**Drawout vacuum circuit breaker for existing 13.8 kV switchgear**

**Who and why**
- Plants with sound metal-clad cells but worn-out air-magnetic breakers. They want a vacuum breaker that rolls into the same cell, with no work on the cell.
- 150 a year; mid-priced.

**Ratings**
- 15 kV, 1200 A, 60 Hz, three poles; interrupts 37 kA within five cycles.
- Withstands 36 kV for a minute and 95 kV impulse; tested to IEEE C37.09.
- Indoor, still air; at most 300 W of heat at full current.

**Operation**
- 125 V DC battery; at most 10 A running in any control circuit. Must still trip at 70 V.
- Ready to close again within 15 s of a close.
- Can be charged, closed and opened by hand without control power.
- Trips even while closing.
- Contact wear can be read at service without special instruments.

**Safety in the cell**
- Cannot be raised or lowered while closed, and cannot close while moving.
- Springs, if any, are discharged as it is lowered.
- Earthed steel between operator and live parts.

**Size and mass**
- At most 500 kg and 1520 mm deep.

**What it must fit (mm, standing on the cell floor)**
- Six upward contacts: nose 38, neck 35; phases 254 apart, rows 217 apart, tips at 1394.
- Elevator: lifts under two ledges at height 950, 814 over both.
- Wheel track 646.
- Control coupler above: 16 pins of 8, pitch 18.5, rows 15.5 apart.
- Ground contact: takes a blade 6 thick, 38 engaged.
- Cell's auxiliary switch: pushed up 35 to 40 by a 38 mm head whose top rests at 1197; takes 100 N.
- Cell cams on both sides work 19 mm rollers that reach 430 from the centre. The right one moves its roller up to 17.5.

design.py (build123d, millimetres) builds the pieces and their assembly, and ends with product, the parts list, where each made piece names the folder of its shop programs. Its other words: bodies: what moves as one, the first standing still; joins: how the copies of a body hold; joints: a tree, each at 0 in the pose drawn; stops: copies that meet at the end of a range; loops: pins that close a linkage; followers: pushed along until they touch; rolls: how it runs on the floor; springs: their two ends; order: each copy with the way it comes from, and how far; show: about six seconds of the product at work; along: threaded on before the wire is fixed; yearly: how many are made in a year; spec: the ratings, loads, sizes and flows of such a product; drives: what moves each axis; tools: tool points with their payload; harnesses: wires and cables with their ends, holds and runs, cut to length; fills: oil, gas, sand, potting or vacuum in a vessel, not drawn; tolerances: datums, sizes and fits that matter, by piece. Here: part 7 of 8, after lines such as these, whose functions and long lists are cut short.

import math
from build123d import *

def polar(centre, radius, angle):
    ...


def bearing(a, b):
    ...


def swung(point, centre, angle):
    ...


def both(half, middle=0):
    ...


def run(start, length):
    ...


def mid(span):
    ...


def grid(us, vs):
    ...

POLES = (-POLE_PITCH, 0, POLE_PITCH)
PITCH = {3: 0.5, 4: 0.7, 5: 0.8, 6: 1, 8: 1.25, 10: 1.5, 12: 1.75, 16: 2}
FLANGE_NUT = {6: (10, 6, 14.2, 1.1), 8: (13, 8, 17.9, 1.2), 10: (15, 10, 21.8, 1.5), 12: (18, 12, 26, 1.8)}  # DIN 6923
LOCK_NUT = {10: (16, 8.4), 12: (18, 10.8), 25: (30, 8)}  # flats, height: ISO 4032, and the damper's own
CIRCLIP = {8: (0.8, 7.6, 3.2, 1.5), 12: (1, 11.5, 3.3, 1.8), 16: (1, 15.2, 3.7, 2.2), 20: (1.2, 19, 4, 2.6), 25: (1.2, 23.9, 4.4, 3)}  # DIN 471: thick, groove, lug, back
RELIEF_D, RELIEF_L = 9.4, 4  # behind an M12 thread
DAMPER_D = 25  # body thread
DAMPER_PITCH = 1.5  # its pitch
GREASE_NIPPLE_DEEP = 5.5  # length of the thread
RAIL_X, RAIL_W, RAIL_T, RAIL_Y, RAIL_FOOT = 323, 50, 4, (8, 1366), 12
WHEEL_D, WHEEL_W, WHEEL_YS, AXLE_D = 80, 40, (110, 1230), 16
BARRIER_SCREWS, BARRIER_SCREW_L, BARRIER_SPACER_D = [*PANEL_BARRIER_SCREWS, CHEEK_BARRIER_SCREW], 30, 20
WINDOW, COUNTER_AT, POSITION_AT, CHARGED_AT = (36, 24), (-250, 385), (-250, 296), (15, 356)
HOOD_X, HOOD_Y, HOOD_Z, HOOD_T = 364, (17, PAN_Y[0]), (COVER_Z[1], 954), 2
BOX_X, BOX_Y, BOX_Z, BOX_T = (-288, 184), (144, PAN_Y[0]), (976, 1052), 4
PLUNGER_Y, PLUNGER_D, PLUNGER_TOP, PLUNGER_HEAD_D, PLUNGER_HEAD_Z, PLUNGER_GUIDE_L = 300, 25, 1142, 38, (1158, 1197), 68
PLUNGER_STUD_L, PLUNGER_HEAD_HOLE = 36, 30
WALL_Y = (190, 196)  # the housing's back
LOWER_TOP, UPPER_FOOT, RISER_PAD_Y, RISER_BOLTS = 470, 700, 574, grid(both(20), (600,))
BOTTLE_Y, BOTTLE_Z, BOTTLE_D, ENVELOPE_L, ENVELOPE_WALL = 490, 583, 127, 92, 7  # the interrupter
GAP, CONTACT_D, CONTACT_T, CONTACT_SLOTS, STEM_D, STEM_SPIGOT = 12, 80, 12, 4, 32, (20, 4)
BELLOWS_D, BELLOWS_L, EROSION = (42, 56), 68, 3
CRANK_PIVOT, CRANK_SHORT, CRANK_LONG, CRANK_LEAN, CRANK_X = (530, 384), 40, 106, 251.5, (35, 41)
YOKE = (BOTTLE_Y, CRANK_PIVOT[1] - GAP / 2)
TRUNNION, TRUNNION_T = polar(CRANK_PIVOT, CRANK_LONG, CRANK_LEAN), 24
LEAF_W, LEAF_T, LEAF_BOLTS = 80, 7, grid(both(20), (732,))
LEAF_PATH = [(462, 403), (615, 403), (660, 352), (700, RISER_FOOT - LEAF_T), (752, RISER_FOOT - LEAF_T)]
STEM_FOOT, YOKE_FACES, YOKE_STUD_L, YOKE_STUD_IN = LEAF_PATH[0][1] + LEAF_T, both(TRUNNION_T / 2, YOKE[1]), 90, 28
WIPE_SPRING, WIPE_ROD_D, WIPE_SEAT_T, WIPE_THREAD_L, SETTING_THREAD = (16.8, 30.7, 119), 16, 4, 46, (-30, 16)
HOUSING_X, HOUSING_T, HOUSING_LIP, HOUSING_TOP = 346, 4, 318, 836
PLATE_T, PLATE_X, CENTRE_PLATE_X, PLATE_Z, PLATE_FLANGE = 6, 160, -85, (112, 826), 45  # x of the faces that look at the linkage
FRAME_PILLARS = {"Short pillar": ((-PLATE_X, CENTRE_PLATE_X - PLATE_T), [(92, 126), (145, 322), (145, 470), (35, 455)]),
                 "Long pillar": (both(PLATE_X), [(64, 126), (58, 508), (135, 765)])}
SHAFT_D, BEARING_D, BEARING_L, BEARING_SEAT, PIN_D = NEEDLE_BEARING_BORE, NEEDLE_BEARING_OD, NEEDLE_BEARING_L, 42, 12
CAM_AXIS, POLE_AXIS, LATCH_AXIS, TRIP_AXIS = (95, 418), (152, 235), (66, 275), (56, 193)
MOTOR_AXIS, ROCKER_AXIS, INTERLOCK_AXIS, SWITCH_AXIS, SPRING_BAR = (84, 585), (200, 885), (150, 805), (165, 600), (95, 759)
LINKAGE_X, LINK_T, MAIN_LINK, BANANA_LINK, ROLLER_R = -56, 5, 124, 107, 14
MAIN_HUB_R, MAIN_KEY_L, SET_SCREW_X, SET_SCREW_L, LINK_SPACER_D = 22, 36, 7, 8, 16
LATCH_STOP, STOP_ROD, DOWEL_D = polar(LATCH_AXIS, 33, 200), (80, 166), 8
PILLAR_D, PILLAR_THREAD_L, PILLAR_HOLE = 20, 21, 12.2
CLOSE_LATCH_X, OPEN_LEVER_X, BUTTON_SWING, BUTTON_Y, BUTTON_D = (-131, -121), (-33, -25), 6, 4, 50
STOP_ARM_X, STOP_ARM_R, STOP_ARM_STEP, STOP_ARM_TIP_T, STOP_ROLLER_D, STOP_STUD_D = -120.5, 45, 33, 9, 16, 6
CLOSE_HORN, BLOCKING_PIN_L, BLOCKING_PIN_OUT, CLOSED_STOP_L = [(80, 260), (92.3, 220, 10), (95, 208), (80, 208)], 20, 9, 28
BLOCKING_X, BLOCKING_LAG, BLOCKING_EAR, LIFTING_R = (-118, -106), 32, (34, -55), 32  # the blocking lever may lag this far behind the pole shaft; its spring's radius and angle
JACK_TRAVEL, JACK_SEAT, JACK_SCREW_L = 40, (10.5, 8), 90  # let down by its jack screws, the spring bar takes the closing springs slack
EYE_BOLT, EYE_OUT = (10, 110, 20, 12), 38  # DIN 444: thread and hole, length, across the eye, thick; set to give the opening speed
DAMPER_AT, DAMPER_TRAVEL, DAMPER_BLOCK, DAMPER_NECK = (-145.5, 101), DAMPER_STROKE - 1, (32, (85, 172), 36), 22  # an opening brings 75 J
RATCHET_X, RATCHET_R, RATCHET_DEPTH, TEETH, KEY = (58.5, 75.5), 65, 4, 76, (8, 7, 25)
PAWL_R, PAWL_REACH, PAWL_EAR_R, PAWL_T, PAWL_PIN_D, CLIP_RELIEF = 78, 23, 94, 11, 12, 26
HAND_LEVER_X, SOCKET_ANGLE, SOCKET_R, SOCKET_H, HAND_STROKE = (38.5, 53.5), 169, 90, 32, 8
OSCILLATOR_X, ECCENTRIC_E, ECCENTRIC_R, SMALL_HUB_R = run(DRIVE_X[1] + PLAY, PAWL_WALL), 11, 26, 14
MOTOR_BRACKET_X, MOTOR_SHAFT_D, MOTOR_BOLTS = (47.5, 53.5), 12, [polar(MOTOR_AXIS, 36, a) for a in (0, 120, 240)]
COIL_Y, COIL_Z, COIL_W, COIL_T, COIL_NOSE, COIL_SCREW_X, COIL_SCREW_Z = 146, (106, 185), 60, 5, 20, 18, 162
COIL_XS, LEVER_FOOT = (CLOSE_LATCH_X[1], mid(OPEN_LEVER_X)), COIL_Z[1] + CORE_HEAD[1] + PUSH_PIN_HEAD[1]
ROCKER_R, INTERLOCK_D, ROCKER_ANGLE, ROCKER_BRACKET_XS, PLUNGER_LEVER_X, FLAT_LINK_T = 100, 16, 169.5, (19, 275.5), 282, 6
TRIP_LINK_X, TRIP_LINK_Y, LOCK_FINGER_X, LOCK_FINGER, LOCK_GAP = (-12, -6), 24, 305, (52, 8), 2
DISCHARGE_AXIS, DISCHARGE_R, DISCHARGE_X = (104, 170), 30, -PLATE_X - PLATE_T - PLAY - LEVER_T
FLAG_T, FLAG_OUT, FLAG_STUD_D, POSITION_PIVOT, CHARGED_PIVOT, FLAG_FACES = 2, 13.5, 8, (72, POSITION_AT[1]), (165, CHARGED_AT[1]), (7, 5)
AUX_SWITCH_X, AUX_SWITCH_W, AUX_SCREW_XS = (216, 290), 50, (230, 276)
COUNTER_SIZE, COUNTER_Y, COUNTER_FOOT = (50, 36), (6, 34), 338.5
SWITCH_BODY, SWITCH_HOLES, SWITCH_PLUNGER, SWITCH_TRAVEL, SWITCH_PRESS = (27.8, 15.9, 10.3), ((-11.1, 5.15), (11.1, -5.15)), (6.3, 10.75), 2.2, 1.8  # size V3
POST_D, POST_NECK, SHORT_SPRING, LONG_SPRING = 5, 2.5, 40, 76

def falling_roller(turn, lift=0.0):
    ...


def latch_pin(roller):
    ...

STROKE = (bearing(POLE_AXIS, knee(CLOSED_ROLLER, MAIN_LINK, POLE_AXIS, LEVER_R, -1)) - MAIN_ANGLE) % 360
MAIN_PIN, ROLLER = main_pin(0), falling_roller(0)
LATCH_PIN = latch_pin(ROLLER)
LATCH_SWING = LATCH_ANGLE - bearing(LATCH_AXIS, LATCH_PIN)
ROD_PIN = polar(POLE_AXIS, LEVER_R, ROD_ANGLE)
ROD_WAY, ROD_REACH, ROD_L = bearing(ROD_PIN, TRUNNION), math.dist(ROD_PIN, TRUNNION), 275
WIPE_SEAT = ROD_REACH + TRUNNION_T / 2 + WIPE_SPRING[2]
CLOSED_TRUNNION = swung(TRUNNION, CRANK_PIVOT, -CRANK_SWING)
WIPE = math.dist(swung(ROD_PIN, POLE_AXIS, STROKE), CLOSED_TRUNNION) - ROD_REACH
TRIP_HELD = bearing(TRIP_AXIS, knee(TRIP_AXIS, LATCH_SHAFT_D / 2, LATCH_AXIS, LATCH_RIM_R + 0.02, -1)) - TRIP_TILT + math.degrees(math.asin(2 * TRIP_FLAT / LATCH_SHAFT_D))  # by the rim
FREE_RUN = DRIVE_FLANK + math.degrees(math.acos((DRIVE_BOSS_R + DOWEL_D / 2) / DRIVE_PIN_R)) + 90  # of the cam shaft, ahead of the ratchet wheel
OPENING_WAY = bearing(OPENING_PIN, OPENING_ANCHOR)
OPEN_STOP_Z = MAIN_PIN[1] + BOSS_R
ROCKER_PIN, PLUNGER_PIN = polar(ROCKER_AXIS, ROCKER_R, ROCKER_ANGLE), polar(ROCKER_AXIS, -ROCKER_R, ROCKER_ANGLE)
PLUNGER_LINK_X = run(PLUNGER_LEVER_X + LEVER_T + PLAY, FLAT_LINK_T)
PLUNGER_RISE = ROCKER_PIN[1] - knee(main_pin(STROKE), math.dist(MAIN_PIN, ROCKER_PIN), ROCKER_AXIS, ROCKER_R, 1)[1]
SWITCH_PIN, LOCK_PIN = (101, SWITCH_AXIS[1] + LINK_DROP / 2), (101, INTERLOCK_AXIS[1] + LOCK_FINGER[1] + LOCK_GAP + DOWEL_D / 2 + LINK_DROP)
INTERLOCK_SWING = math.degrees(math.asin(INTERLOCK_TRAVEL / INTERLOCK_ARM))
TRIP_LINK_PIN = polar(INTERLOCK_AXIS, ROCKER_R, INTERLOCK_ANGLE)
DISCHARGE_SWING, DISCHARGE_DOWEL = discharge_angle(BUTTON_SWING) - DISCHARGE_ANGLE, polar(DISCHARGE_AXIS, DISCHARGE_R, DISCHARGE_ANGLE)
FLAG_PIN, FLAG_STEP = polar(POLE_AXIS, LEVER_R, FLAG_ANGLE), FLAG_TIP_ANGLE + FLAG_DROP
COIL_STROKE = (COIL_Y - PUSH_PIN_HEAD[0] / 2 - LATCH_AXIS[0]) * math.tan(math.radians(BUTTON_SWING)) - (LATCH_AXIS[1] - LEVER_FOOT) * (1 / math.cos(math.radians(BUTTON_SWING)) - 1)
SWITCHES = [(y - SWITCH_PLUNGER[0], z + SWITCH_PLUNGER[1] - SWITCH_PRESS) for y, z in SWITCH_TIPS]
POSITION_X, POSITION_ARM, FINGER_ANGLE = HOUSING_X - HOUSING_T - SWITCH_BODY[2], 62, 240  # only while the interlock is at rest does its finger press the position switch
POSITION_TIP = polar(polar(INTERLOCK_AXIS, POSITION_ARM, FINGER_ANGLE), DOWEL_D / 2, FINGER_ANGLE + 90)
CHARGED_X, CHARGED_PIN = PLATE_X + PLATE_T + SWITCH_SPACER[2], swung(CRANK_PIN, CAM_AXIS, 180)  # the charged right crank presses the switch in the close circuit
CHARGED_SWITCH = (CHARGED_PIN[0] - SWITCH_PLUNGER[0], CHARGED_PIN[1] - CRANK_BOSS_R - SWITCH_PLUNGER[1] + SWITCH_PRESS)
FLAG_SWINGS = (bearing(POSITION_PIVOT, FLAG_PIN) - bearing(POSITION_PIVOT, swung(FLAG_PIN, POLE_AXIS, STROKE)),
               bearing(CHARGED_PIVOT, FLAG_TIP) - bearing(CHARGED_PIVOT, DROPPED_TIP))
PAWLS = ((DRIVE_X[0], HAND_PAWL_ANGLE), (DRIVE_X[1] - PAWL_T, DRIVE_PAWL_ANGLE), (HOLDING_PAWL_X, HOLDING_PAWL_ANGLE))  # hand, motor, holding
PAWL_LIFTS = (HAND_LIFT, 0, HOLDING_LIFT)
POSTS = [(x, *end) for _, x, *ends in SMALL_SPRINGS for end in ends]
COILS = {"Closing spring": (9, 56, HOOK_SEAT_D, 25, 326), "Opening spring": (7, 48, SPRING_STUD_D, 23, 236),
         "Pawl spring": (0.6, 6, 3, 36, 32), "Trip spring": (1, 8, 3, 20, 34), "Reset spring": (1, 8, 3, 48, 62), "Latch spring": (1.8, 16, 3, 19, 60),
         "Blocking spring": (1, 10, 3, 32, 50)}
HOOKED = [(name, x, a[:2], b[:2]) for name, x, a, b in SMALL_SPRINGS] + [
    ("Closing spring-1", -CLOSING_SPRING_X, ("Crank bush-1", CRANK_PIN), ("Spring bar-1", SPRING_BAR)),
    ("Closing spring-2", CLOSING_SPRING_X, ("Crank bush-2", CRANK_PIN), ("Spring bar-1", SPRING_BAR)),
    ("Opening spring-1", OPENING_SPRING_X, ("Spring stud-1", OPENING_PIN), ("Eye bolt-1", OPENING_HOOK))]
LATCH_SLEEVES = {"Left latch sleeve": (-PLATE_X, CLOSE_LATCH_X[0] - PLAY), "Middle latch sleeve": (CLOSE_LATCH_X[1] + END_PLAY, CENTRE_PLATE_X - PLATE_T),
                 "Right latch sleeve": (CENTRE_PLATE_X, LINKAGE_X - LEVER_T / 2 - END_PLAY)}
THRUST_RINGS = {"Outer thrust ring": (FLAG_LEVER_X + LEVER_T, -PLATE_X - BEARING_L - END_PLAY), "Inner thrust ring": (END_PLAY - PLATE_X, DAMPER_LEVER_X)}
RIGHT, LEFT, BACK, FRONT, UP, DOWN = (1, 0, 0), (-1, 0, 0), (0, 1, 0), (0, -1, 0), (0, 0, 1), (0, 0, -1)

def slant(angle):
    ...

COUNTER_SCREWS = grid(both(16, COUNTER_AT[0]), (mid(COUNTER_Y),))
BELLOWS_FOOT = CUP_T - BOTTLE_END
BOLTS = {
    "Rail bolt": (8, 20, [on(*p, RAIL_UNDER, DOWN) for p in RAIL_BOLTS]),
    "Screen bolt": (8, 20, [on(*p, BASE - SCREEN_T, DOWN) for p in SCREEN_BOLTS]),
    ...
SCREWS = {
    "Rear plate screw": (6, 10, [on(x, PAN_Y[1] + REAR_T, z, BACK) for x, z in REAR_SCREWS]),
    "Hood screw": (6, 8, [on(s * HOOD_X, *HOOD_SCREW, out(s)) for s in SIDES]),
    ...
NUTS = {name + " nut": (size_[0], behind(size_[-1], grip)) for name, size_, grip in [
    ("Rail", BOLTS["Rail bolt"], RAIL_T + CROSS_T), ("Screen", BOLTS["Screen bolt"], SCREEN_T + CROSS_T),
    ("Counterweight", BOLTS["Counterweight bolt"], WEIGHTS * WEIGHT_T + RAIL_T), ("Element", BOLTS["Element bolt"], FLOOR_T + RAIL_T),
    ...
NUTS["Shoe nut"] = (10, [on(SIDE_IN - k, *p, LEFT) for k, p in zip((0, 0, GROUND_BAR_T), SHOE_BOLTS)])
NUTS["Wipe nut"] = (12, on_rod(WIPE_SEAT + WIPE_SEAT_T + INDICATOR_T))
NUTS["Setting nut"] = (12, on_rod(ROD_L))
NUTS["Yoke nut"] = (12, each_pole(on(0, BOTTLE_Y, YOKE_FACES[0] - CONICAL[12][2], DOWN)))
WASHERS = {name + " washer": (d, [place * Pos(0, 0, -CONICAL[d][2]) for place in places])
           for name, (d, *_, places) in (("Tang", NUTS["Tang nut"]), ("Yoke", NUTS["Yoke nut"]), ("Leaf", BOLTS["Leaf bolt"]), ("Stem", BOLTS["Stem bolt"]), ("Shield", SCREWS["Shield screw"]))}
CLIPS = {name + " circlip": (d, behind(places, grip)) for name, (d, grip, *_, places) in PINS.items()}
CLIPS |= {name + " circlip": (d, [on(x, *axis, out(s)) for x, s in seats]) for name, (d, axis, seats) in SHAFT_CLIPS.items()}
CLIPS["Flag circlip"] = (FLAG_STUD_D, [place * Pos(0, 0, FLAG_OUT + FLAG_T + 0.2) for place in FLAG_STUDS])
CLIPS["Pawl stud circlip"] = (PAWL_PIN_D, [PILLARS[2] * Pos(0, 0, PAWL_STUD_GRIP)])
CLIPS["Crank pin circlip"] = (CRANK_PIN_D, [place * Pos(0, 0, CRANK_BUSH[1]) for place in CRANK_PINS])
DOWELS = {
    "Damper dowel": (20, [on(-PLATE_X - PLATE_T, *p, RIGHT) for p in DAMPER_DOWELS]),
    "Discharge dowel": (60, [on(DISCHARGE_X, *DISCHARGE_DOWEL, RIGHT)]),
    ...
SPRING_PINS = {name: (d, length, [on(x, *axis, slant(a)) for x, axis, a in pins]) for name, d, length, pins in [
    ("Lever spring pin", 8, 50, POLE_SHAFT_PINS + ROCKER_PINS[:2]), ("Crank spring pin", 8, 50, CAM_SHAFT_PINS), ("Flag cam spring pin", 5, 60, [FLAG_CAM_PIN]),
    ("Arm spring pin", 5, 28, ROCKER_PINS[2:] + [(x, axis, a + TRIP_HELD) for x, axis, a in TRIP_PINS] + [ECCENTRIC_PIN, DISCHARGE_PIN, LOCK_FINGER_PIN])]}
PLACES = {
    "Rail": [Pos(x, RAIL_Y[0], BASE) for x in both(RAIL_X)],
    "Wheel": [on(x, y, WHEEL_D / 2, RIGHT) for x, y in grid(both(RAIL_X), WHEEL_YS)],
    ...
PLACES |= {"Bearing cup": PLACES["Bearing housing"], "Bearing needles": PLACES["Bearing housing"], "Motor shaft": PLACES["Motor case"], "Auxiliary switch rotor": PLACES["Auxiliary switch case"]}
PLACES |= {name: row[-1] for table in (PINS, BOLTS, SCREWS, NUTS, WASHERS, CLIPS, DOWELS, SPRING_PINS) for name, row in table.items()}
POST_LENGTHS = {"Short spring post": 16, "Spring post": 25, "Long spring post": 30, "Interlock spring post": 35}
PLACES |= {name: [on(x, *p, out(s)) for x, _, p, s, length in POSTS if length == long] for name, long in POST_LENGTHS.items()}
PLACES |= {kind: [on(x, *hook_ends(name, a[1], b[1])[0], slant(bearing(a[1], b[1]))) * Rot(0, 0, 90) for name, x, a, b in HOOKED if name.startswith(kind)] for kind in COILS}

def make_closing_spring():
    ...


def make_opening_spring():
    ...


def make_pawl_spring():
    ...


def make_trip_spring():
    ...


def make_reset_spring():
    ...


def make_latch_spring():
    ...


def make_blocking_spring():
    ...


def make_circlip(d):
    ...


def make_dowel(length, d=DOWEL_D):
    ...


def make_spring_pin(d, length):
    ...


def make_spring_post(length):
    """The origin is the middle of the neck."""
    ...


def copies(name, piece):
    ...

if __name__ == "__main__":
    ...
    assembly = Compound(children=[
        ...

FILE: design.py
        *copies("Axle circlip", make_circlip(CLIPS["Axle circlip"][0])),  # Axle circlip
        *copies("Tail pin circlip", make_circlip(CLIPS["Tail pin circlip"][0])),  # Tail pin circlip
        *copies("Link pin circlip", make_circlip(CLIPS["Link pin circlip"][0])),  # Link pin circlip
        *copies("Roller pin circlip", make_circlip(CLIPS["Roller pin circlip"][0])),  # Roller pin circlip
        *copies("Pivot pin circlip", make_circlip(CLIPS["Pivot pin circlip"][0])),  # Pivot pin circlip
        *copies("Arm pin circlip", make_circlip(CLIPS["Arm pin circlip"][0])),  # Arm pin circlip
        *copies("Flag pin circlip", make_circlip(CLIPS["Flag pin circlip"][0])),  # Flag pin circlip
        *copies("Pawl pin circlip", make_circlip(CLIPS["Pawl pin circlip"][0])),  # Pawl pin circlip
        *copies("Cam shaft circlip", make_circlip(CLIPS["Cam shaft circlip"][0])),  # Cam shaft circlip
        *copies("Latch shaft circlip", make_circlip(CLIPS["Latch shaft circlip"][0])),  # Latch shaft circlip
        *copies("Trip shaft circlip", make_circlip(CLIPS["Trip shaft circlip"][0])),  # Trip shaft circlip
        *copies("Stop rod circlip", make_circlip(CLIPS["Stop rod circlip"][0])),  # Stop rod circlip
        *copies("Interlock shaft circlip", make_circlip(CLIPS["Interlock shaft circlip"][0])),  # Interlock shaft circlip
        *copies("Discharge shaft circlip", make_circlip(CLIPS["Discharge shaft circlip"][0])),  # Discharge shaft circlip
        *copies("Flag circlip", make_circlip(CLIPS["Flag circlip"][0])),  # Flag circlip
        *copies("Pawl stud circlip", make_circlip(CLIPS["Pawl stud circlip"][0])),  # Pawl stud circlip
        *copies("Crank pin circlip", make_circlip(CLIPS["Crank pin circlip"][0])),  # Crank pin circlip
        *copies("Damper dowel", make_dowel(DOWELS["Damper dowel"][0])),  # Damper dowel
        *copies("Discharge dowel", make_dowel(DOWELS["Discharge dowel"][0])),  # Discharge dowel
        *copies("Switch finger", make_dowel(DOWELS["Switch finger"][0])),  # Switch finger
        *copies("Closed stop", make_dowel(CLOSED_STOP_L, PIN_D)),  # Closed stop
        *copies("Lifting dowel", make_dowel(DOWELS["Lifting dowel"][0])),  # Lifting dowel
        *copies("Flag stop", make_dowel(DOWELS["Flag stop"][0])),  # Flag stop
        *copies("Ratchet pin", make_dowel(DOWELS["Ratchet pin"][0])),  # Ratchet pin
        *copies("Drive dowel", make_dowel(DOWELS["Drive dowel"][0])),  # Drive dowel
        *copies("Lever spring pin", make_spring_pin(*SPRING_PINS["Lever spring pin"][:2])),  # Lever spring pin
        *copies("Crank spring pin", make_spring_pin(*SPRING_PINS["Crank spring pin"][:2])),  # Crank spring pin
        *copies("Flag cam spring pin", make_spring_pin(*SPRING_PINS["Flag cam spring pin"][:2])),  # Flag cam spring pin
        *copies("Arm spring pin", make_spring_pin(*SPRING_PINS["Arm spring pin"][:2])),  # Arm spring pin
        *copies("Short spring post", make_spring_post(POST_LENGTHS["Short spring post"])),  # Short spring post
        *copies("Spring post", make_spring_post(POST_LENGTHS["Spring post"])),  # Spring post
        *copies("Long spring post", make_spring_post(POST_LENGTHS["Long spring post"])),  # Long spring post
        *copies("Interlock spring post", make_spring_post(POST_LENGTHS["Interlock spring post"])),  # Interlock spring post
        *copies("Closing spring", make_closing_spring()),  # Closing spring
        *copies("Opening spring", make_opening_spring()),  # Opening spring
        *copies("Pawl spring", make_pawl_spring()),  # Pawl spring
        *copies("Trip spring", make_trip_spring()),  # Trip spring
        *copies("Reset spring", make_reset_spring()),  # Reset spring
        *copies("Latch spring", make_latch_spring()),  # Latch spring
        *copies("Blocking spring", make_blocking_spring()),  # Blocking spring
    ])


# ---------------------------------------------------------------- product

def some(name, *numbers):
    return [f"{name}-{k}" for k in numbers]


def every(*names):
    return [copy for name in names for copy in some(name, *range(1, len(PLACES[name]) + 1))]


def share(n, of, *names):
    """The copies that belong to unit n of several like units."""
    return [copy for name in names for each in [len(PLACES[name]) // of] for copy in every(name)[(n - 1) * each:n * each]]


def pinned(name, *numbers):
    return some(name, *numbers) + some(name + " circlip", *numbers)


def place_of(copy):
    name, _, k = copy.rpartition("-")
    return PLACES[name][int(k) - 1]


def thread(male, d, start, end, pitch=None):
    start, end = ([0, 0, p] if isinstance(p, (int, float)) else list(p) for p in (start, end))
    return {"male": male, "d": d, "pitch": pitch or PITCH[d], "from": start, "to": end}


def bought(name, material, finish, grams=None, *threads):
    return {"bought": name, "material": material, "finish": finish} | ({"grams": grams} if grams else {}) | ({"threads": list(threads)} if threads else {})


PHASES = (1, 2, 3)
YELLOW_ZINC, RED_LAMINATE, DULL_COPPER = "#c9bb78 metal", "#b02a35 plastic", "#5e4836 metal"
MADE = [
    ("mild steel S235", YELLOW_ZINC, [
        "Rail", "Cross member", "Counterweight", "Foot angle", "Left side panel", "Right side panel", "Cheek", "Top pan", "Deck", "Lift rail", "Guide lug", "Stop lug",
        "Code plate", "Code spacer", "Angle clip", "Plug box", "Box side", "Plug angle", "Plug shim", "Plunger guide", "Housing floor", "Housing back", "Left housing side",
        "Right housing side", "Housing top", "Left mechanism plate", "Centre mechanism plate", "Right mechanism plate", "Cover bracket", "Counter shelf", "Motor bracket", "Damper block",
        "Plunger link", "Rocker arm", "Left rocker bracket", "Right rocker bracket", "Interlock shaft", "Interlock arm", "Trip link", "Discharge shaft", "Discharge lever", "Flag cam", "Coil frame",
        "Lock finger", "Nut plate", "Interlock lever", "Blocking lever"]),
    ("steel DC01", YELLOW_ZINC, ["Hood", "Rear plate", "Position flag", "Spring flag", "Wipe indicator", "Plate shim"]),
    ("steel DC01", "#6f675c metal", ["Floor screen"]),
    ("steel DC01", "#62666b paint", ["Front cover"]),
    ("mild steel S235", "blackened steel", ["Clamp plate"]),
    ("mild steel S235", "chrome", ["Handle"]),
    ("steel C45", YELLOW_ZINC, ["Bell crank", "Pole lever", "Main lever", "Damper lever", "Spring crank", "Stop arm", "Main link", "Banana link", "Hand lever", "Oscillator"]),
    ("free-cutting steel 11SMnPb30", YELLOW_ZINC, ["Tail pin", "Code pin", "Plunger", "Plunger head", "Bearing housing", "Link spacer", "Spring seat", "Flag stud", "Flag pin", "Crank hub", "Interlock collar",
                                                "Coil core", "Coil plunger", "Trip bearing housing", "Yoke spacer", *LATCH_SLEEVES, *FRAME_PILLARS]),
    ("steel C45", YELLOW_ZINC, ["Axle", "Stem yoke", "Trunnion", "Wipe rod", "Spring bar", "Spring stud", "Spring anchor", "Latch stop", "Rocker shaft", "Arm pin", "Interlock roller"]),
    ("bronze CuSn12", "bronze", ["Crank bush", "Roller bush", *THRUST_RINGS]),
    ("alloy steel 42CrMo4", "blackened steel", ["Pawl pin", "Pawl stud", "Link pin", "Roller pin", "Pivot pin", "Crank pin", "Stop rod", "Latch shaft"]),
    ("case-hardening steel 16MnCr5", "blackened steel", ["Closing cam", "Ratchet wheel", "Left drive plate", "Right drive plate", "Pawl", "Trip latch", "Trip shaft", "Close latch", "Open lever", "Trip lever", "Main roller", "Motor eccentric"]),
    ("hardened shaft steel", "steel", ["Cam shaft", "Pole shaft"]),
    ("spring steel", "blackened steel", list(COILS)),
    ("copper winding", "copper", ["Coil winding"]),
    ("cast iron", "cast iron", ["Wheel"]),
    ("copper ETP", DULL_COPPER, ["Primary stud", "Riser", "Upper terminal", "Ground shoe", "Shoe block", "Ground bar"]),
    ("laminated busbar copper", "tin", ["Leaf connector"]),
    ("copper OFHC", "copper", ["Fixed stem", "Moving stem", "Centre shield"]),
    ("copper-chromium contact", "copper", ["Contact", "Moving contact"]),
    ("nickel alloy Kovar", "#3c3c3e metal", ["End cup"]),
    ("stainless steel 304", "stainless steel", ["End shield", "Bellows shield"]),
    ("stainless steel 316L", "stainless steel", ["Bellows"]),
    ("ceramic Al2O3", "white ceramic", ["Envelope"]),
    ("brass C360", "brass", ["Bushing insert", "Standoff insert", "Push pin"]),
    ("brass C360", DULL_COPPER, ["Plug pin"]),
    ("aluminium A356", "aluminium", ["Lower support", "Upper support"]),
    ("aluminium 5052-H32", "aluminium", ["Name plate", "Uprate plate", "Rating plate"]),
    ("cast epoxy", "#bfc1c2 plastic", ["Bushing"]),
    ("cast epoxy", RED_LAMINATE, ["Standoff"]),
    ("GPO-3 laminate", RED_LAMINATE, ["Side barrier", "Top barrier", "Phase barrier", "Riser shield", "Tie bar"]),
    ("G10 laminate", RED_LAMINATE, ["Push rod", "Barrier spacer", "Cheek spacer"]),
    ("G10 laminate", "#bfc1c2 paint", ["Plug block"]),
    ("PA6", "white plastic", ["Stem guide", "Coil bobbin"]),
    ("rubber", "black rubber", ["Latch buffer", "Stop buffer", "Lever buffer"]),
    ("ABS", "#4d5046 plastic", ["Close button", "Open button"]),
    *[("polyester film", colour + " plastic", [name + " label"]) for name, colour in
      (("Panel", "#d4d6d8"), ("Open", "green"), ("Closed", "red"), ("Discharged", "white"), ("Charged", "yellow"))],
]
SHARED_FOLDERS = {name + " insert": "insert" for name in ("Bushing", "Standoff")} | {name + " label": "flag_label" for name in ("Open", "Closed", "Discharged", "Charged")}
SHARED_FOLDERS["Stop buffer"] = "latch_buffer"
PIECES = {name: {"folder": SHARED_FOLDERS.get(name, name.lower().replace(" ", "_")), "material": material, "finish": finish} for material, finish, names in MADE for name in names}
PIECES["Plunger"]["threads"] = [thread(True, 12, *[PLUNGER_TOP - PLUNGER_PIN[1] + k for k in (RELIEF_L, PLUNGER_STUD_L)])]
PIECES["Plunger head"]["threads"] = [thread(False, 12, 0, PLUNGER_HEAD_HOLE - 4)]
PIECES["Damper block"]["threads"] = [thread(False, DAMPER_D, 0, DAMPER_BLOCK[2], DAMPER_PITCH)]
PIECES["Push rod"]["threads"] = [thread(False, 12, ROD_L, ROD_L - 33)]
PIECES["Wipe rod"]["threads"] = [thread(True, 12, *SETTING_THREAD[::-1]), thread(True, 12, *run(WIPE_SEAT - ROD_L, WIPE_THREAD_L))]
PIECES["Spring anchor"]["threads"] = PIECES["Latch stop"]["threads"] = PIECES["Pawl stud"]["threads"] = [thread(True, 12, -PLATE_T, -PILLAR_THREAD_L)]

MOTOR = "spring charging gear motor 125 V DC 4 A, 380 rpm, 7 N m, suppressed with chokes and capacitors"
BEARING, DAMPER = "drawn cup needle bearing HK2520, 25 x 32 x 20", "industrial shock absorber M25 x 1.5, stroke 25, 136 N m"
COUNTER, AUX_SWITCH = "stroke counter, 5 digits, sprung stem", "rotary auxiliary switch 4a 4b, 125 V DC 10 A"
TRIP_BEARING = "drawn cup needle bearing HK2012, 20 x 26 x 12"
LIMIT_SWITCH = "snap-action microswitch V3, plunger, with blow-out magnet, 10 A at 125 V DC, tabs 4.8"
SHAKEN_BOLTS = ("Plate bolt", "Frame bolt", "Motor bolt", "Damper bolt", "Foot bolt", "Cover bracket bolt", "Standoff bolt", "Auxiliary switch bolt", "Cover bolt")  # the last bite through the cover's paint and earth it
PIECES |= {
    "Motor case": bought(MOTOR, "steel", "black paint", 3200, *[thread(False, 6, *[(y - MOTOR_AXIS[0], z - MOTOR_AXIS[1], k) for k in (0, -14)]) for y, z in MOTOR_BOLTS]),
    "Motor shaft": bought(MOTOR, "steel", "steel", 50),
    "Bearing cup": bought(BEARING, "steel", "steel", 18.15),
    "Bearing needles": bought(BEARING, "steel", "steel", 14.85),
    "Damper body": bought(DAMPER, "steel", "blackened steel", 289, thread(True, DAMPER_D, -3, -100, DAMPER_PITCH)),
    "Damper rod": bought(DAMPER, "steel", "chrome", 40.5),
    "Damper nut": bought("lock nut M25 x 1.5 for a shock absorber, 30 across flats, 8 high", "steel", "blackened steel", None, thread(False, DAMPER_D, 0, LOCK_NUT[DAMPER_D][1], DAMPER_PITCH)),
    "Counter case": bought(COUNTER, "ABS", "black plastic", 70, *[thread(False, 4, *[(x - COUNTER_AT[0], 0, k) for k in (0, -7)]) for x, _ in COUNTER_SCREWS]),
    "Counter stem": bought(COUNTER, "steel", "zinc steel", 14),
    "Auxiliary switch case": bought(AUX_SWITCH, "bakelite", "black plastic", 330, *[
        thread(False, 6, *[(x - AUX_SWITCH_X[1], WALL_Y[0] - SWITCH_AXIS[0] - k, 0) for k in (0, 12)]) for x in AUX_SCREW_XS]),
    "Auxiliary switch rotor": bought(AUX_SWITCH, "steel", "zinc steel", 48),
    "Limit switch body": bought(LIMIT_SWITCH, "PBT", "black plastic", 6.1),
    "Limit switch plunger": bought(LIMIT_SWITCH, "PBT", "red plastic", 0.1),
    "Switch spacer": bought("round aluminium spacer 3.2 x 6 x 15, unthreaded", "aluminium", "aluminium"),
    "Terminal block": bought("barrier terminal block, 8 ways, pitch 11, screws M4, 600 V 30 A", "bakelite", "black plastic", 75),
    "Harness clip": bought("nylon P-clip 18 mm, 12 wide, M5, black", "pa6", "black plastic", 1.78),
    **{name: bought(f"cable grommet 28 x 35, groove {sheet}", "rubber", "black rubber") | {"flexible": True}
       for name, sheet in (("Hood grommet", HOOD_T), ("Housing grommet", HOUSING_T), ("Plate grommet", PLATE_T))},
    "Tie mount": bought("arrowhead cable tie mount for a 5 mm hole", "pa6", "white plastic"),
    "Earth lock washer": bought("serrated lock washer DIN 6798 A 5.3, external teeth", "spring steel", "zinc steel"),
    "Anti pump relay": bought("flange-mount relay, coil 125 V DC 1.5 W, one changeover 10 A with blow-out magnet, tabs 4.8", "PC", "#d8c9a0 plastic", 85),
    "Coil resistor": bought("wire-wound resistor in an aluminium case, size HS50, 8.2 ohms, solder lugs", "aluminium", "#c8a23c metal", 32),
    "Handle screw": bought("slotted countersunk screw M6 x 12, zinc plated, ISO 2009", "steel", "zinc steel", None, thread(True, 6, -4, -12)),
    "Button screw": {"bought": "ISO7380 M6x12", "finish": YELLOW_ZINC},
    "Skirt nut": {"bought": "CLINCH M6"},
    "Plunger nut": {"bought": "ISO4032 M12", "finish": YELLOW_ZINC},
    "Tail washer": {"bought": "ISO7089 M20", "finish": YELLOW_ZINC},
    "Trip shim ring": bought("shim ring 20 x 28 x 1, steel, DIN 988", "steel strip, cold rolled", "steel", 2.4),
    "Grease nipple": bought("grease nipple M6, DIN 71412 A, straight", "zinc steel", "zinc steel", 3.1, thread(True, 6, 0, -GREASE_NIPPLE_DEEP)),
    "Plate rivet": bought("grooved pin 3 x 6, round head, steel, ISO 8746", "steel", "zinc steel"),
    **{name: bought(f"parallel key DIN 6885 B 8 x 7 x {length}", "steel", "steel") for name, length in (("Drive key", KEY[2]), ("Main key", MAIN_KEY_L))},
    "Main set screw": {"bought": f"ISO4026 M6x{SET_SCREW_L}"},  # with thread locker

    "Blocking pin": {"bought": f"ISO2338 {PIN_D}x{BLOCKING_PIN_L}"},
    "Closed stop": {"bought": f"ISO2338 {PIN_D}x{CLOSED_STOP_L}"},
    "Jack screw": bought(f"socket head cap screw M10 x {JACK_SCREW_L}, threaded up to the head, class 8.8, zinc plated", "steel, class 8.8", "zinc steel", None, thread(True, 10, -2 * PITCH[10], -JACK_SCREW_L)),
    **{name: {"bought": "ISO4032 M10", "finish": YELLOW_ZINC} for name in ("Jack nut", "Eye bolt nut")},
    "Eye bolt": bought("eye bolt DIN 444 LB M10 x 110, class 8.8, zinc plated", "steel, class 8.8", YELLOW_ZINC, None, thread(True, 10, -14, -EYE_BOLT[1])),
    "Yoke stud": bought(f"stud bolt DIN 976 M12 x {YOKE_STUD_L}, class 8.8, zinc plated", "steel, class 8.8", YELLOW_ZINC, None, thread(True, 12, 0, -YOKE_STUD_L)),
    "Barrier screw": bought(f"insulating pan head screw M6 x {BARRIER_SCREW_L}, glass-filled nylon", "pa6", "black plastic", None, thread(True, 6, 0, -BARRIER_SCREW_L)),
    "Support spring": bought("disc spring 80 x 41 x 3, series B of DIN 2093, non-magnetic stainless steel 1.4401", "stainless steel 316", "stainless steel"),
    "Trip bearing cup": bought(TRIP_BEARING, "steel", "steel", 7.7),
    "Trip bearing needles": bought(TRIP_BEARING, "steel", "steel", 6.3),
    "Stop roller": bought("cam follower KR16, stud M6", "steel", "steel", 19, thread(True, STOP_STUD_D, -8, -16)),
    "Wipe spring": bought("die spring medium duty, hole 32, rod 16, 152 long, 44 N/mm", "spring steel", "blackened steel", 300),
}
PIECES |= {name: bought("serrated " * (name in SHAKEN_BOLTS) + f"hex flange bolt M{d} x {length}, class 8.8, zinc plated, DIN 6921", "steel, class 8.8", YELLOW_ZINC, None, thread(True, d, -2 * PITCH[d], -length))
           for name, (d, length, _) in BOLTS.items()}
PIECES["Plug foot bolt"]["bought"] = "projection weld screw M{} x {}, class 8.8, DIN 34817".format(*BOLTS["Plug foot bolt"][:2])  # plated with the welded pan
PIECES |= {name: bought(f"serrated flange nut M{d}, class 8, zinc plated, DIN 6923", "steel, class 8", YELLOW_ZINC, None, thread(False, d, 0, FLANGE_NUT[d][1])) for name, (d, _) in NUTS.items()}
PIECES |= {name: bought(f"conical spring washer DIN 6796 for M{d}", "spring steel", "zinc steel") for name, (d, _) in WASHERS.items()}
PIECES |= {name: {"bought": f"ISO7045 M{d}x{length}", "finish": YELLOW_ZINC} for name, (d, length, _) in SCREWS.items()}
PIECES |= {name: {"bought": f"ISO2338 {DOWEL_D}x{length}"} for name, (length, _) in DOWELS.items()}
PIECES |= {name: bought(f"shaft circlip DIN 471 {d} x {CIRCLIP[d][0]}, groove {CIRCLIP[d][1]} x {CIRCLIP[d][0] + 0.1:.1f}", "spring steel", "blackened steel") | {"flexible": True}
           for name, (d, _) in CLIPS.items()}
PIECES |= {name: bought(f"slotted spring pin ISO 8752 {d} x {length}, heavy duty", "spring steel", "blackened steel") for name, (d, length, _) in SPRING_PINS.items()}
PIECES |= {name: bought(f"grooved pin with neck DIN 1469 C {POST_D} x {length}", "steel", "zinc steel") for name, length in POST_LENGTHS.items()}

# Spring posts: the copy and what it is driven into
POST_SEATS = [(f"{name}-{k}", holder) for name, long in POST_LENGTHS.items() for k, holder in enumerate((p[1] for p in POSTS if p[-1] == long), 1)]
CELL_ARM = ("Interlock arm", "Interlock roller", "Interlock collar")
BODIES = {
    "frame": [],
    "cam shaft": every("Cam shaft", "Closing cam", "Spring crank", "Crank pin", "Stop arm", "Stop roller", "Stop roller nut", "Left drive plate", "Right drive plate", "Drive key", "Flag cam", "Crank spring pin",
                       "Flag cam spring pin", "Cam shaft circlip", "Crank bush", "Crank pin circlip"),
    "ratchet": every("Ratchet wheel", "Ratchet pin"),
    "motor": every("Motor shaft", "Motor eccentric") + ["Arm spring pin-4"],
    "hand lever": ["Hand lever-1", *pinned("Pawl pin", 1)],
    "oscillator": ["Oscillator-1", *pinned("Pawl pin", 2)],
    "hand pawl": ["Pawl-1"], "drive pawl": ["Pawl-2"], "holding pawl": ["Pawl-3"],
    "pole shaft": every("Pole shaft", "Pole lever", "Damper lever", "Lifting dowel", "Main lever", "Main key", "Main set screw", "Lever buffer", *THRUST_RINGS) + every("Lever spring pin")[:7]
    + ["Spring stud-1", *pinned("Link pin", *PHASES), *pinned("Flag pin", 1), *pinned("Arm pin", 1)],
    "main link": every("Main link", "Main roller", "Roller bush", "Grease nipple") + some("Link spacer", 3, 4, 5) + pinned("Link pin", 4) + pinned("Roller pin", 1),
    "banana link": every("Banana link") + some("Link spacer", 1, 2) + pinned("Link pin", 5),
    "blocking lever": every("Blocking lever", "Blocking pin"),
    "trip latch": ["Trip latch-1"],
    "trip shaft": every("Trip shaft", "Trip lever", "Trip shim ring", "Trip shaft circlip") + some("Arm spring pin", 2, 3),
    "close latch": every("Close latch", "Close button"),
    "open lever": every("Open lever", "Open button") + ["Drive dowel-1"],
    "close coil": ["Coil plunger-1", "Push pin-1"], "trip coil": ["Coil plunger-2", "Push pin-2"], "damper": ["Damper rod-1"],
    "plunger link": ["Plunger link-1", *some("Drive dowel", 3, 4)],
    "rocker": ["Rocker shaft-1", *every("Rocker arm"), *some("Lever spring pin", 8, 9), *pinned("Arm pin", 2, 3)],
    "plunger": every("Plunger", "Plunger nut", "Plunger head"),
    "interlock": every("Interlock shaft", "Interlock shaft circlip", "Lock finger", "Switch finger") + share(1, 2, *CELL_ARM) + ["Interlock lever-1", *some("Arm spring pin", 1, 6), *pinned("Arm pin", 4)],
    "discharge": every("Discharge shaft", "Discharge shaft circlip", "Discharge lever", "Discharge dowel") + share(2, 2, *CELL_ARM) + ["Arm spring pin-5"],
    "trip link": ["Trip link-1", "Drive dowel-2"],
    "position flag": every("Position flag", "Open label", "Closed label"),
    "spring flag": every("Spring flag", "Discharged label", "Charged label"),
    "counter": ["Counter stem-1"], "auxiliary switch": ["Auxiliary switch rotor-1"],
    "cutoff switch": ["Limit switch plunger-1"], "latch check switch": ["Limit switch plunger-2"], "position switch": ["Limit switch plunger-3"],
    "charged switch": ["Limit switch plunger-4"],
    **{f"wheel {k}": [f"Wheel-{k}"] for k in range(1, 5)},
}
for n in PHASES:
    BODIES |= {f"rod {n}": share(n, 3, "Push rod", "Wipe rod", "Wipe spring", "Spring seat", "Wipe indicator", "Wipe nut", "Setting nut"), f"wipe {n}": [f"Trunnion-{n}"],
               f"bell crank {n}": share(n, 3, "Bell crank", "Crank hub"),
               f"contact {n}": share(n, 3, "Moving stem", "Moving contact", "Bellows shield", "Stem yoke", "Yoke spacer", "Yoke stud", "Yoke washer", "Yoke nut")}
for members in BODIES.values():
    members += [post for post, holder in POST_SEATS if holder in members]


def body_of(copy):
    return next((body for body, members in BODIES.items() if copy in members), "frame")


def joined(how, *pairs):
    """Each pair is a copy and the copies that are joined to it."""
    return [[a, b, how] for b, others in pairs for a in others]


JOINS = joined(
    "weld", ("Housing back-1", every("Housing floor", "Left housing side", "Right housing side", "Housing top")), ("Left housing side-1", every("Counter shelf", "Housing floor", "Housing top")),
    ("Right housing side-1", every("Housing floor", "Housing top")), ("Top pan-1", every("Plug box", "Box side", "Lift rail", "Guide lug", "Stop lug")),
    ("Plug box-1", every("Box side", "Plunger guide", "Plug foot bolt")), ("Left side panel-1", ["Cheek-1"]), ("Right side panel-1", ["Cheek-2"]),
    ("Interlock shaft-1", ["Interlock arm-1"]), ("Discharge shaft-1", ["Interlock arm-2"]))
JOINS += joined(
    "press", ("Left mechanism plate-1", [*some("Bearing housing", 1, 4), "Closed stop-1", "Flag stud-1"]),
    ("Centre mechanism plate-1", [*some("Bearing housing", 2, 5), "Trip bearing housing-1"]),
    ("Right mechanism plate-1", [*some("Bearing housing", 3, 6), "Trip bearing housing-2", "Flag stud-2", "Flag stop-1"]), *[(f"Trip bearing housing-{k}", [f"Trip bearing cup-{k}"]) for k in (1, 2)],
    ("Damper block-1", every("Damper dowel")), ("Left side panel-1", share(1, 2, "Skirt nut")), ("Right side panel-1", share(2, 2, "Skirt nut")),
    *[(f"Bearing housing-{k}", [f"Bearing cup-{k}"]) for k in range(1, 7)], *[(f"Spring crank-{k}", [f"Crank pin-{k}"]) for k in (1, 2)],
    *[(holder, [post]) for post, holder in POST_SEATS], *[(f"Crank hub-{n}", share(n, 3, "Bell crank")) for n in PHASES],
    *[(hub, [pin]) for hub, pin in zip(every("Pole lever", "Damper lever", "Rocker arm", "Spring crank", "Stop arm", "Closing cam", "Flag cam", "Interlock lever", "Trip lever",
                                             "Motor eccentric", "Discharge lever", "Lock finger"), every(*SPRING_PINS))],
    ("Damper lever-1", ["Lifting dowel-1"]), ("Blocking lever-1", ["Blocking pin-1"]), ("Main roller-1", ["Roller bush-1"]), ("Ratchet wheel-1", ["Ratchet pin-1"]),
    ("Pole lever-5", ["Spring stud-1"]), ("Open lever-1", ["Drive dowel-1"]), ("Trip link-1", ["Drive dowel-2"]), ("Plunger link-1", some("Drive dowel", 3, 4)),
    ("Interlock shaft-1", every("Switch finger")), ("Discharge lever-1", ["Discharge dowel-1"]), *[(f"Interlock arm-{k}", [f"Interlock roller-{k}"]) for k in (1, 2)],
    ("Code plate-1", ["Code pin-1"]), ("Plug block-1", every("Plug pin")), ("Hood-1", every("Plate rivet")),
    *[pair for k in (1, 2) for pair in ((f"Coil frame-{k}", [f"Coil core-{k}"]), (f"Coil plunger-{k}", [f"Push pin-{k}"]))])
JOINS += joined(
    "glue", ("Front cover-1", ["Panel label-1"]), ("Panel label-1", ["Rating plate-1"]), ("Position flag-1", every("Open label", "Closed label")),
    ("Spring flag-1", every("Discharged label", "Charged label")), ("Close latch-1", ["Close button-1"]), ("Open lever-1", ["Open button-1"]),
    ("Latch stop-1", every("Latch buffer")), ("Closed stop-1", every("Stop buffer")), ("Pole shaft-1", every("Lever buffer")), *[(f"End cup-{2 * n - 1}", [f"Stem guide-{n}"]) for n in PHASES],
    *[(f"Coil bobbin-{k}", [f"Coil winding-{k}"]) for k in (1, 2)])  # the windings are wound on and bonded by their impregnating varnish
JOINS += joined("solder", ("Shoe block-1", ["Ground shoe-1"]))
JOINS += joined("snap", ("Housing back-1", every("Tie mount")[:11]), ("Left mechanism plate-1", ["Tie mount-12"]), ("Right mechanism plate-1", some("Tie mount", 13, 15, 16)),
                ("Right housing side-1", ["Tie mount-14"]))
for k in range(1, 7):
    JOINS += joined("overmould", *[(insert, [f"Bushing-{k}"]) for insert in share(k, 6, "Primary stud", "Bushing insert")], *[(insert, [f"Standoff-{k}"]) for insert in share(k, 6, "Standoff insert")])
    JOINS += joined("braze", (f"End cup-{k}", share(k, 6, "Envelope", "End shield")), (f"Centre shield-{k}", [f"Envelope-{k}"]))
for n in PHASES:
    JOINS += joined("braze", (f"Centre shield-{2 * n}", [f"Centre shield-{2 * n - 1}"]), (f"End cup-{2 * n - 1}", [f"Bellows-{n}"]), (f"Fixed stem-{n}", [f"End cup-{2 * n}", f"Contact-{n}"]),
                    (f"Moving stem-{n}", [f"Bellows shield-{n}", f"Moving contact-{n}"]))


def hinge(name, x, centre, span=None, carrier="frame", **more):
    return {"name": name, "type": "hinge", "on": carrier, "moves": name, "at": [x, *centre], "axis": RIGHT} | ({"range": span} if span else {}) | more


def slide(name, x, centre, span, way=UP, carrier="frame", **more):
    return {"name": name, "type": "slide", "on": carrier, "moves": name, "at": [x, *centre], "axis": way, "range": span} | more


def loop(first, second, x, centre, slot=None):
    return {"between": [first, second], "at": [x, *centre], "axis": RIGHT} | ({} if slot is None else {"type": "slot", "along": slant(slot)})


def linkage(turn, latch=LATCH_SWING):
    """The pole shaft, the trip latch and the wipe that goes with them."""
    wipe = math.dist(swung(ROD_PIN, POLE_AXIS, turn), CLOSED_TRUNNION) - ROD_REACH
    return {"pole shaft": max(turn, 2 * HELD), "trip latch": max(latch, HELD)} | {f"wipe {n}": min(max(wipe, 0) + HELD, WIPE) for n in PHASES}


def opening(turn, lift=0.0):
    return linkage(turn, bearing(LATCH_AXIS, latch_pin(falling_roller(turn, lift))) - bearing(LATCH_AXIS, LATCH_PIN))


def but(pose, *names):
    return {joint: value for joint, value in pose.items() if joint not in names}


HELD, CHARGED, COIL_TURN, TRIP_TURN = 0.01, -180, -12, -23
LATCHED, TRIPPED, UNLATCHED = ({"trip shaft": turn - TRIP_HELD} for turn in (0, COIL_TURN, TRIP_TURN))
JACKED = but(linkage(STROKE, 0), "pole shaft")  # the poles closed slowly, as for setting the wipe
JOINTS = [
    hinge("cam shaft", 0, CAM_AXIS, after={"close coil": COIL_STROKE}),
    hinge("ratchet", mid(RATCHET_X), CAM_AXIS, [0, FREE_RUN], "cam shaft"),
    hinge("motor", MOTOR_BRACKET_X[0], MOTOR_AXIS),
    hinge("oscillator", mid(OSCILLATOR_X), CAM_AXIS, [-7.7, 0]),
    hinge("hand lever", mid(HAND_LEVER_X), CAM_AXIS, [0, HAND_STROKE]),
    *[hinge(name, x + PAWL_T / 2, polar(CAM_AXIS, PAWL_R, a), [-3 - lift, 12 - lift], carrier)
      for (x, a), lift, name, carrier in zip(PAWLS, PAWL_LIFTS, ("hand pawl", "drive pawl", "holding pawl"), ("hand lever", "oscillator", "frame"))],
    hinge("pole shaft", 0, POLE_AXIS, [0, STROKE], after=JACKED),
    hinge("blocking lever", mid(BLOCKING_X), POLE_AXIS, [-BLOCKING_LAG, 0], "pole shaft"),
    hinge("main link", LINKAGE_X, MAIN_PIN, carrier="pole shaft"),
    hinge("trip latch", LINKAGE_X, LATCH_AXIS, [0, LATCH_SWING], after={"cam shaft": CHARGED} | but(linkage(0), "trip latch")),
    hinge("banana link", LINKAGE_X, LATCH_PIN, carrier="trip latch"),
    hinge("trip shaft", 0, TRIP_AXIS, [TRIP_TURN - TRIP_HELD, -TRIP_HELD], after={"cam shaft": CHARGED} | linkage(0)),
    hinge("close latch", mid(CLOSE_LATCH_X), LATCH_AXIS, [0, BUTTON_SWING]),
    hinge("open lever", mid(OPEN_LEVER_X), LATCH_AXIS, [0, BUTTON_SWING]),
    slide("close coil", COIL_XS[0], (COIL_Y, mid(COIL_Z)), [0, COIL_STROKE]),
    slide("trip coil", COIL_XS[1], (COIL_Y, mid(COIL_Z)), [0, COIL_STROKE], after=TRIPPED),
    slide("damper", DAMPER_AT[0], (DAMPER_AT[1], OPEN_STOP_Z + 25), [-DAMPER_TRAVEL, 0]),
    hinge("plunger link", mid(PLUNGER_LINK_X), MAIN_PIN, carrier="pole shaft"),
    hinge("rocker", mid(ROCKER_BRACKET_XS), ROCKER_AXIS),
    slide("plunger", 0, (PLUNGER_Y, BOX_Z[1]), [0, PLUNGER_RISE], after=JACKED),
    hinge("interlock", 0, INTERLOCK_AXIS, [-INTERLOCK_SWING, 0], after=UNLATCHED),
    hinge("trip link", mid(TRIP_LINK_X), TRIP_LINK_PIN, carrier="interlock"),
    hinge("discharge", DISCHARGE_X, DISCHARGE_AXIS, [0, DISCHARGE_SWING]),
    hinge("position flag", -PLATE_X - PLATE_T - FLAG_OUT, POSITION_PIVOT),
    hinge("spring flag", PLATE_X - FLAG_OUT, CHARGED_PIVOT, [0, -FLAG_SWINGS[1]]),
    hinge("auxiliary switch", AUX_SWITCH_X[1], SWITCH_AXIS),
    slide("counter", COUNTER_AT[0], (mid(COUNTER_Y), COUNTER_AT[1]), [0, 8]),
    *[slide(name, PLATE_X - SWITCH_BODY[2] / 2, (y + SWITCH_PLUNGER[0], z), [0, SWITCH_TRAVEL]) for name, (y, z) in zip(("cutoff switch", "latch check switch"), SWITCHES)],
    slide("position switch", POSITION_X + SWITCH_BODY[2] / 2, POSITION_TIP, run(-SWITCH_PRESS, SWITCH_TRAVEL), slant(FINGER_ANGLE + 90)),
    slide("charged switch", CHARGED_X + SWITCH_BODY[2] / 2, (CHARGED_PIN[0], CHARGED_SWITCH[1]), [0, SWITCH_TRAVEL], DOWN),
    *[hinge(f"wheel {k}", x, (y, WHEEL_D / 2)) for k, (x, y) in enumerate(grid(both(RAIL_X), WHEEL_YS), 1)],
]
LOOPS = [
    loop("banana link", "main link", LINKAGE_X, ROLLER),
    loop("plunger link", "rocker", mid(PLUNGER_LINK_X), ROCKER_PIN),
    loop("plunger", "rocker", 0, PLUNGER_PIN, 0),
    loop("auxiliary switch", "plunger link", AUX_SWITCH_X[1] + 3.5, SWITCH_PIN, bearing(SWITCH_AXIS, SWITCH_PIN)),
    loop("position flag", "pole shaft", -PLATE_X - PLATE_T - FLAG_OUT - FLAG_T / 2, FLAG_PIN, bearing(POSITION_PIVOT, FLAG_PIN)),
    loop("trip link", "trip shaft", mid(TRIP_LINK_X), TRIP_AXIS, bearing(TRIP_LINK_PIN, TRIP_AXIS)),
]
STOPS = [("pole shaft", 0, "Damper lever-1", "Damper block-1"), ("pole shaft", STROKE, "Damper lever-1", "Stop buffer-1"),
         *[("blocking lever", end, "Blocking lever-1", "Lifting dowel-1") for end in (0, -BLOCKING_LAG)],
         *[("ratchet", end, "Ratchet pin-1", "Left drive plate-1") for end in (0, FREE_RUN)],
         *[("trip latch", end, "Trip latch-1", "Latch buffer-1") for end in (0, LATCH_SWING)], *[("hand lever", end, "Hand lever-1", "Motor bracket-1") for end in (0, HAND_STROKE)],
         *[("interlock", end, "Trip link-1", "Trip shaft-1") for end in (0, -INTERLOCK_SWING)],
         *[("discharge", end, "Discharge dowel-1", "Left mechanism plate-1") for end in (0, DISCHARGE_SWING)]]
for k, name in enumerate(("close coil", "trip coil"), 1):
    STOPS += [(name, 0, f"Push pin-{k}", f"Coil core-{k}"), (name, COIL_STROKE, f"Coil plunger-{k}", f"Coil core-{k}")]
FOLLOWERS = [("oscillator", 1, "Oscillator-1", "Motor eccentric-1"), ("hand pawl", -1, "Pawl-1", "Ratchet wheel-1", "Left drive plate-1"),
             ("drive pawl", -1, "Pawl-2", "Ratchet wheel-1", "Right drive plate-1"), ("holding pawl", -1, "Pawl-3", "Ratchet wheel-1"),
             ("close latch", -1, "Close latch-1", "Push pin-1", "Discharge dowel-1"), ("open lever", -1, "Open lever-1", "Push pin-2"),
             ("blocking lever", 1, "Blocking pin-1", "Close latch-1"), ("spring flag", 1, "Spring flag-1", "Flag cam-1"),
             ("damper", -1, "Damper rod-1", "Damper lever-1"), ("counter", -1, "Counter stem-1", "Position flag-1"),
             ("cutoff switch", -1, "Limit switch plunger-1", "Flag cam-1"), ("latch check switch", -1, "Limit switch plunger-2", "Trip lever-2"),
             ("position switch", -1, "Limit switch plunger-3", "Switch finger-1"), ("charged switch", -1, "Limit switch plunger-4", "Spring crank-2")]
SPRINGS = [(name, *[(body_of(pin), [x, *p]) for pin, p in ends]) for name, x, *ends in HOOKED]  # between the centres of the pins that they swing on
for n, x in zip(PHASES, POLES):
    JOINTS += [hinge(f"rod {n}", x, ROD_PIN, carrier="pole shaft"), hinge(f"bell crank {n}", x, CRANK_PIVOT),
               slide(f"wipe {n}", x, TRUNNION, [0, WIPE], slant(ROD_WAY), f"rod {n}", after=but(linkage(0), "trip latch", f"wipe {n}")),
               slide(f"contact {n}", x, (BOTTLE_Y, LOWER_TOP), [0, GAP], after=but(linkage(0, 0), "pole shaft"))]
    LOOPS += [loop(f"bell crank {n}", f"wipe {n}", x, TRUNNION), loop(f"bell crank {n}", f"contact {n}", x, YOKE, bearing(CRANK_PIVOT, YOKE))]
    STOPS += [(f"contact {n}", GAP, *share(n, 3, "Moving contact", "Contact")), (f"wipe {n}", 0, f"Trunnion-{n}", f"Wipe rod-{n}")]
    # Bellows and leaf connector only bend with the stroke: the one is brazed to the moving stem and the other clamped on its end
    SPRINGS += [(f"Wipe spring-{n}", *[(body, [x, *polar(TRUNNION, TRUNNION_T / 2 + k, ROD_WAY)]) for body, k in ((f"wipe {n}", 0), (f"rod {n}", WIPE_SPRING[2]))]),
                (f"Bellows-{n}", *[(body, [x, BOTTLE_Y, BOTTLE_Z + BELLOWS_FOOT + k]) for body, k in (("frame", 0), (f"contact {n}", BELLOWS_L))]),
                (f"Leaf connector-{n}", ("frame", [x, LEAF_BOLTS[0][1], LEAF_PATH[-1][1]]), (f"contact {n}", [x, BOTTLE_Y, LEAF_PATH[0][1]]))]


def put(copies, *moves):
    """A step of the assembly. The moves are way, travel, way, travel and so on, from the copies' place outward."""
    step = {"put": [copies] if isinstance(copies, str) else copies}
    if len(moves) > 2:
        return step | {"path": [[k * far for k in way] for way, far in zip(moves[::2], moves[1::2])]}
    return step | (dict(zip(("from", "travel"), (*moves, 60))) if moves else {})


def drive(copies, *moves):
    """Steps that bring each bolt, nut, pin or clip in along its own axis."""
    steps = {}
    for copy in [copies] if isinstance(copies, str) else copies:
        steps.setdefault((copy.rpartition("-")[0], tuple(round(k, 5) + 0 for k in place_of(copy).z_axis.direction)), []).append(copy)
    return [put(same, way, *moves) for (_, way), same in steps.items()]


def cast_round(resin, inserts):
    return [put(inserts), *drive(resin, 600)]


def in_turn(copies, way, travel=400):
    return [put(copy, way, travel) for copy in copies]


def group(name, *steps):
    return {"group": name, "steps": list(steps)}


def with_posts(copy):
    return [put(copy), *drive([post for post, holder in POST_SEATS if holder == copy])]


def on_shaft(copy, pin, way):
    return [put(copy, way, 500), *drive(pin)]


def limit_switch(k):
    return [f"Limit switch body-{k}", f"Limit switch plunger-{k}"]


def bearings(*numbers):
    return [step for k in numbers for way in [tuple(place_of(f"Bearing cup-{k}").z_axis.direction)]
            for step in (put(f"Bearing housing-{k}", way), put([f"Bearing cup-{k}", f"Bearing needles-{k}"], way))]


def trip_bearing(k, way):
    return [put(f"Trip bearing housing-{k}", way), put(share(k, 2, "Trip bearing cup", "Trip bearing needles"), way)]


def pole_steps(n):
    low, top = 2 * n - 1, 2 * n
    return [
        group(f"fixed end {n}", put(f"Fixed stem-{n}"), *in_turn([*share(top, 6, "End cup", "End shield"), f"Contact-{n}"], DOWN, 150)),
        group(f"interrupter {n}", put(f"End cup-{low}"), *in_turn([f"End shield-{low}", *share(n, 3, "Bellows", "Moving stem", "Bellows shield", "Moving contact"), f"Envelope-{low}",
              *share(n, 3, "Centre shield"), f"Envelope-{top}", f"@fixed end {n}"], UP, 250), put(f"Stem guide-{n}", DOWN, 150)),
        *[group(f"standoff {k}", *cast_round(f"Standoff-{k}", share(k, 6, "Standoff insert"))) for k in (low, top)],
        group(f"upper support {n}", put(f"Upper support-{n}"), put(f"@standoff {top}", FRONT), *drive(share(top, 6, "Support bolt"), 300)),
        group(f"bell crank {n}", put(f"Bell crank-{low}"), *in_turn([*share(n, 3, "Crank hub", "Stem yoke", "Trunnion"), f"Bell crank-{top}"], RIGHT, 100)),
        group(f"rod {n}", put(f"Wipe rod-{n}"), *in_turn(share(n, 3, "Setting nut", "Push rod"), slant(ROD_WAY + 180), 60)),
        group(f"pole {n}", put(f"Lower support-{n}"), put(f"@standoff {low}", FRONT), *drive(share(low, 6, "Support bolt"), 300),
              put(f"Riser-{n}", BACK, 100), put(f"Riser shield-{n}", FRONT), *drive(share(n, 3, "Shield washer", "Shield screw", "Riser bolt")),
              put(f"@interrupter {n}", UP, 500), *in_turn(share(n, 3, "Yoke stud", "Leaf connector", "Yoke spacer"), DOWN, 100), *drive(share(n, 3, "Leaf washer", "Leaf bolt")),
              put(f"@bell crank {n}", DOWN, 100), *drive(share(n, 3, "Yoke washer", "Yoke nut"), 25, FRONT, 80), *drive(pinned("Pivot pin", n), 130),
              *in_turn([f"@upper support {n}", *share(n, 3, "Support spring", "Upper terminal", "Stem washer", "Stem bolt")], UP, 200),
              put(f"Tie bar-{low}", LEFT), put(f"Tie bar-{top}", RIGHT), *drive(share(n, 3, "Tie bolt")))]


def coil_steps(k):
    return [
        group(f"winding {k}", put(f"Coil bobbin-{k}"), put(f"Coil winding-{k}") | {"in_place": "wound"}),
        group(f"coil {k}", put(f"Coil frame-{k}"), put(f"@winding {k}", FRONT, 80), *in_turn(share(k, 2, "Coil core", "Push pin"), UP, 80), put(f"Coil plunger-{k}", DOWN, 80))]


MECHANISM_STEPS = [
    *[group(f"pawl {k}", *with_posts(f"Pawl-{k}")) for k in (1, 2, 3)],
    group("hand lever", *with_posts("Hand lever-1"), put("@pawl 1", RIGHT), *drive(pinned("Pawl pin", 1)), put("Pawl spring-1", LEFT)),
    group("oscillator", *with_posts("Oscillator-1"), put("@pawl 2", LEFT), *drive(pinned("Pawl pin", 2)), put("Pawl spring-2", RIGHT)),
    group("motor unit", *with_posts("Motor bracket-1"), *drive(["Pawl stud-1", "Pillar nut-3"]), put("@pawl 3", RIGHT), *drive("Pawl stud circlip-1"), put("Pawl spring-3", RIGHT),
          put(every("Motor case", "Motor shaft"), LEFT), *drive(every("Motor bolt")), *on_shaft("Motor eccentric-1", "Arm spring pin-4", RIGHT)),
    group("ratchet", put("Ratchet wheel-1"), *drive("Ratchet pin-1")),
    group("damper lever", put("Damper lever-1"), *drive("Lifting dowel-1")),
    group("blocking lever", *with_posts("Blocking lever-1"), *drive("Blocking pin-1")),
    group("eye bolt", put("Eye bolt-1"), put("Eye bolt nut-1", slant(OPENING_WAY), 100)),
    group("close latch", *with_posts("Close latch-1"), put("Close button-1", FRONT)),
    group("open lever", put("Open lever-1"), *drive("Drive dowel-1"), put("Open button-1", FRONT)),
    group("main roller", put("Main roller-1"), *drive("Roller bush-1")),
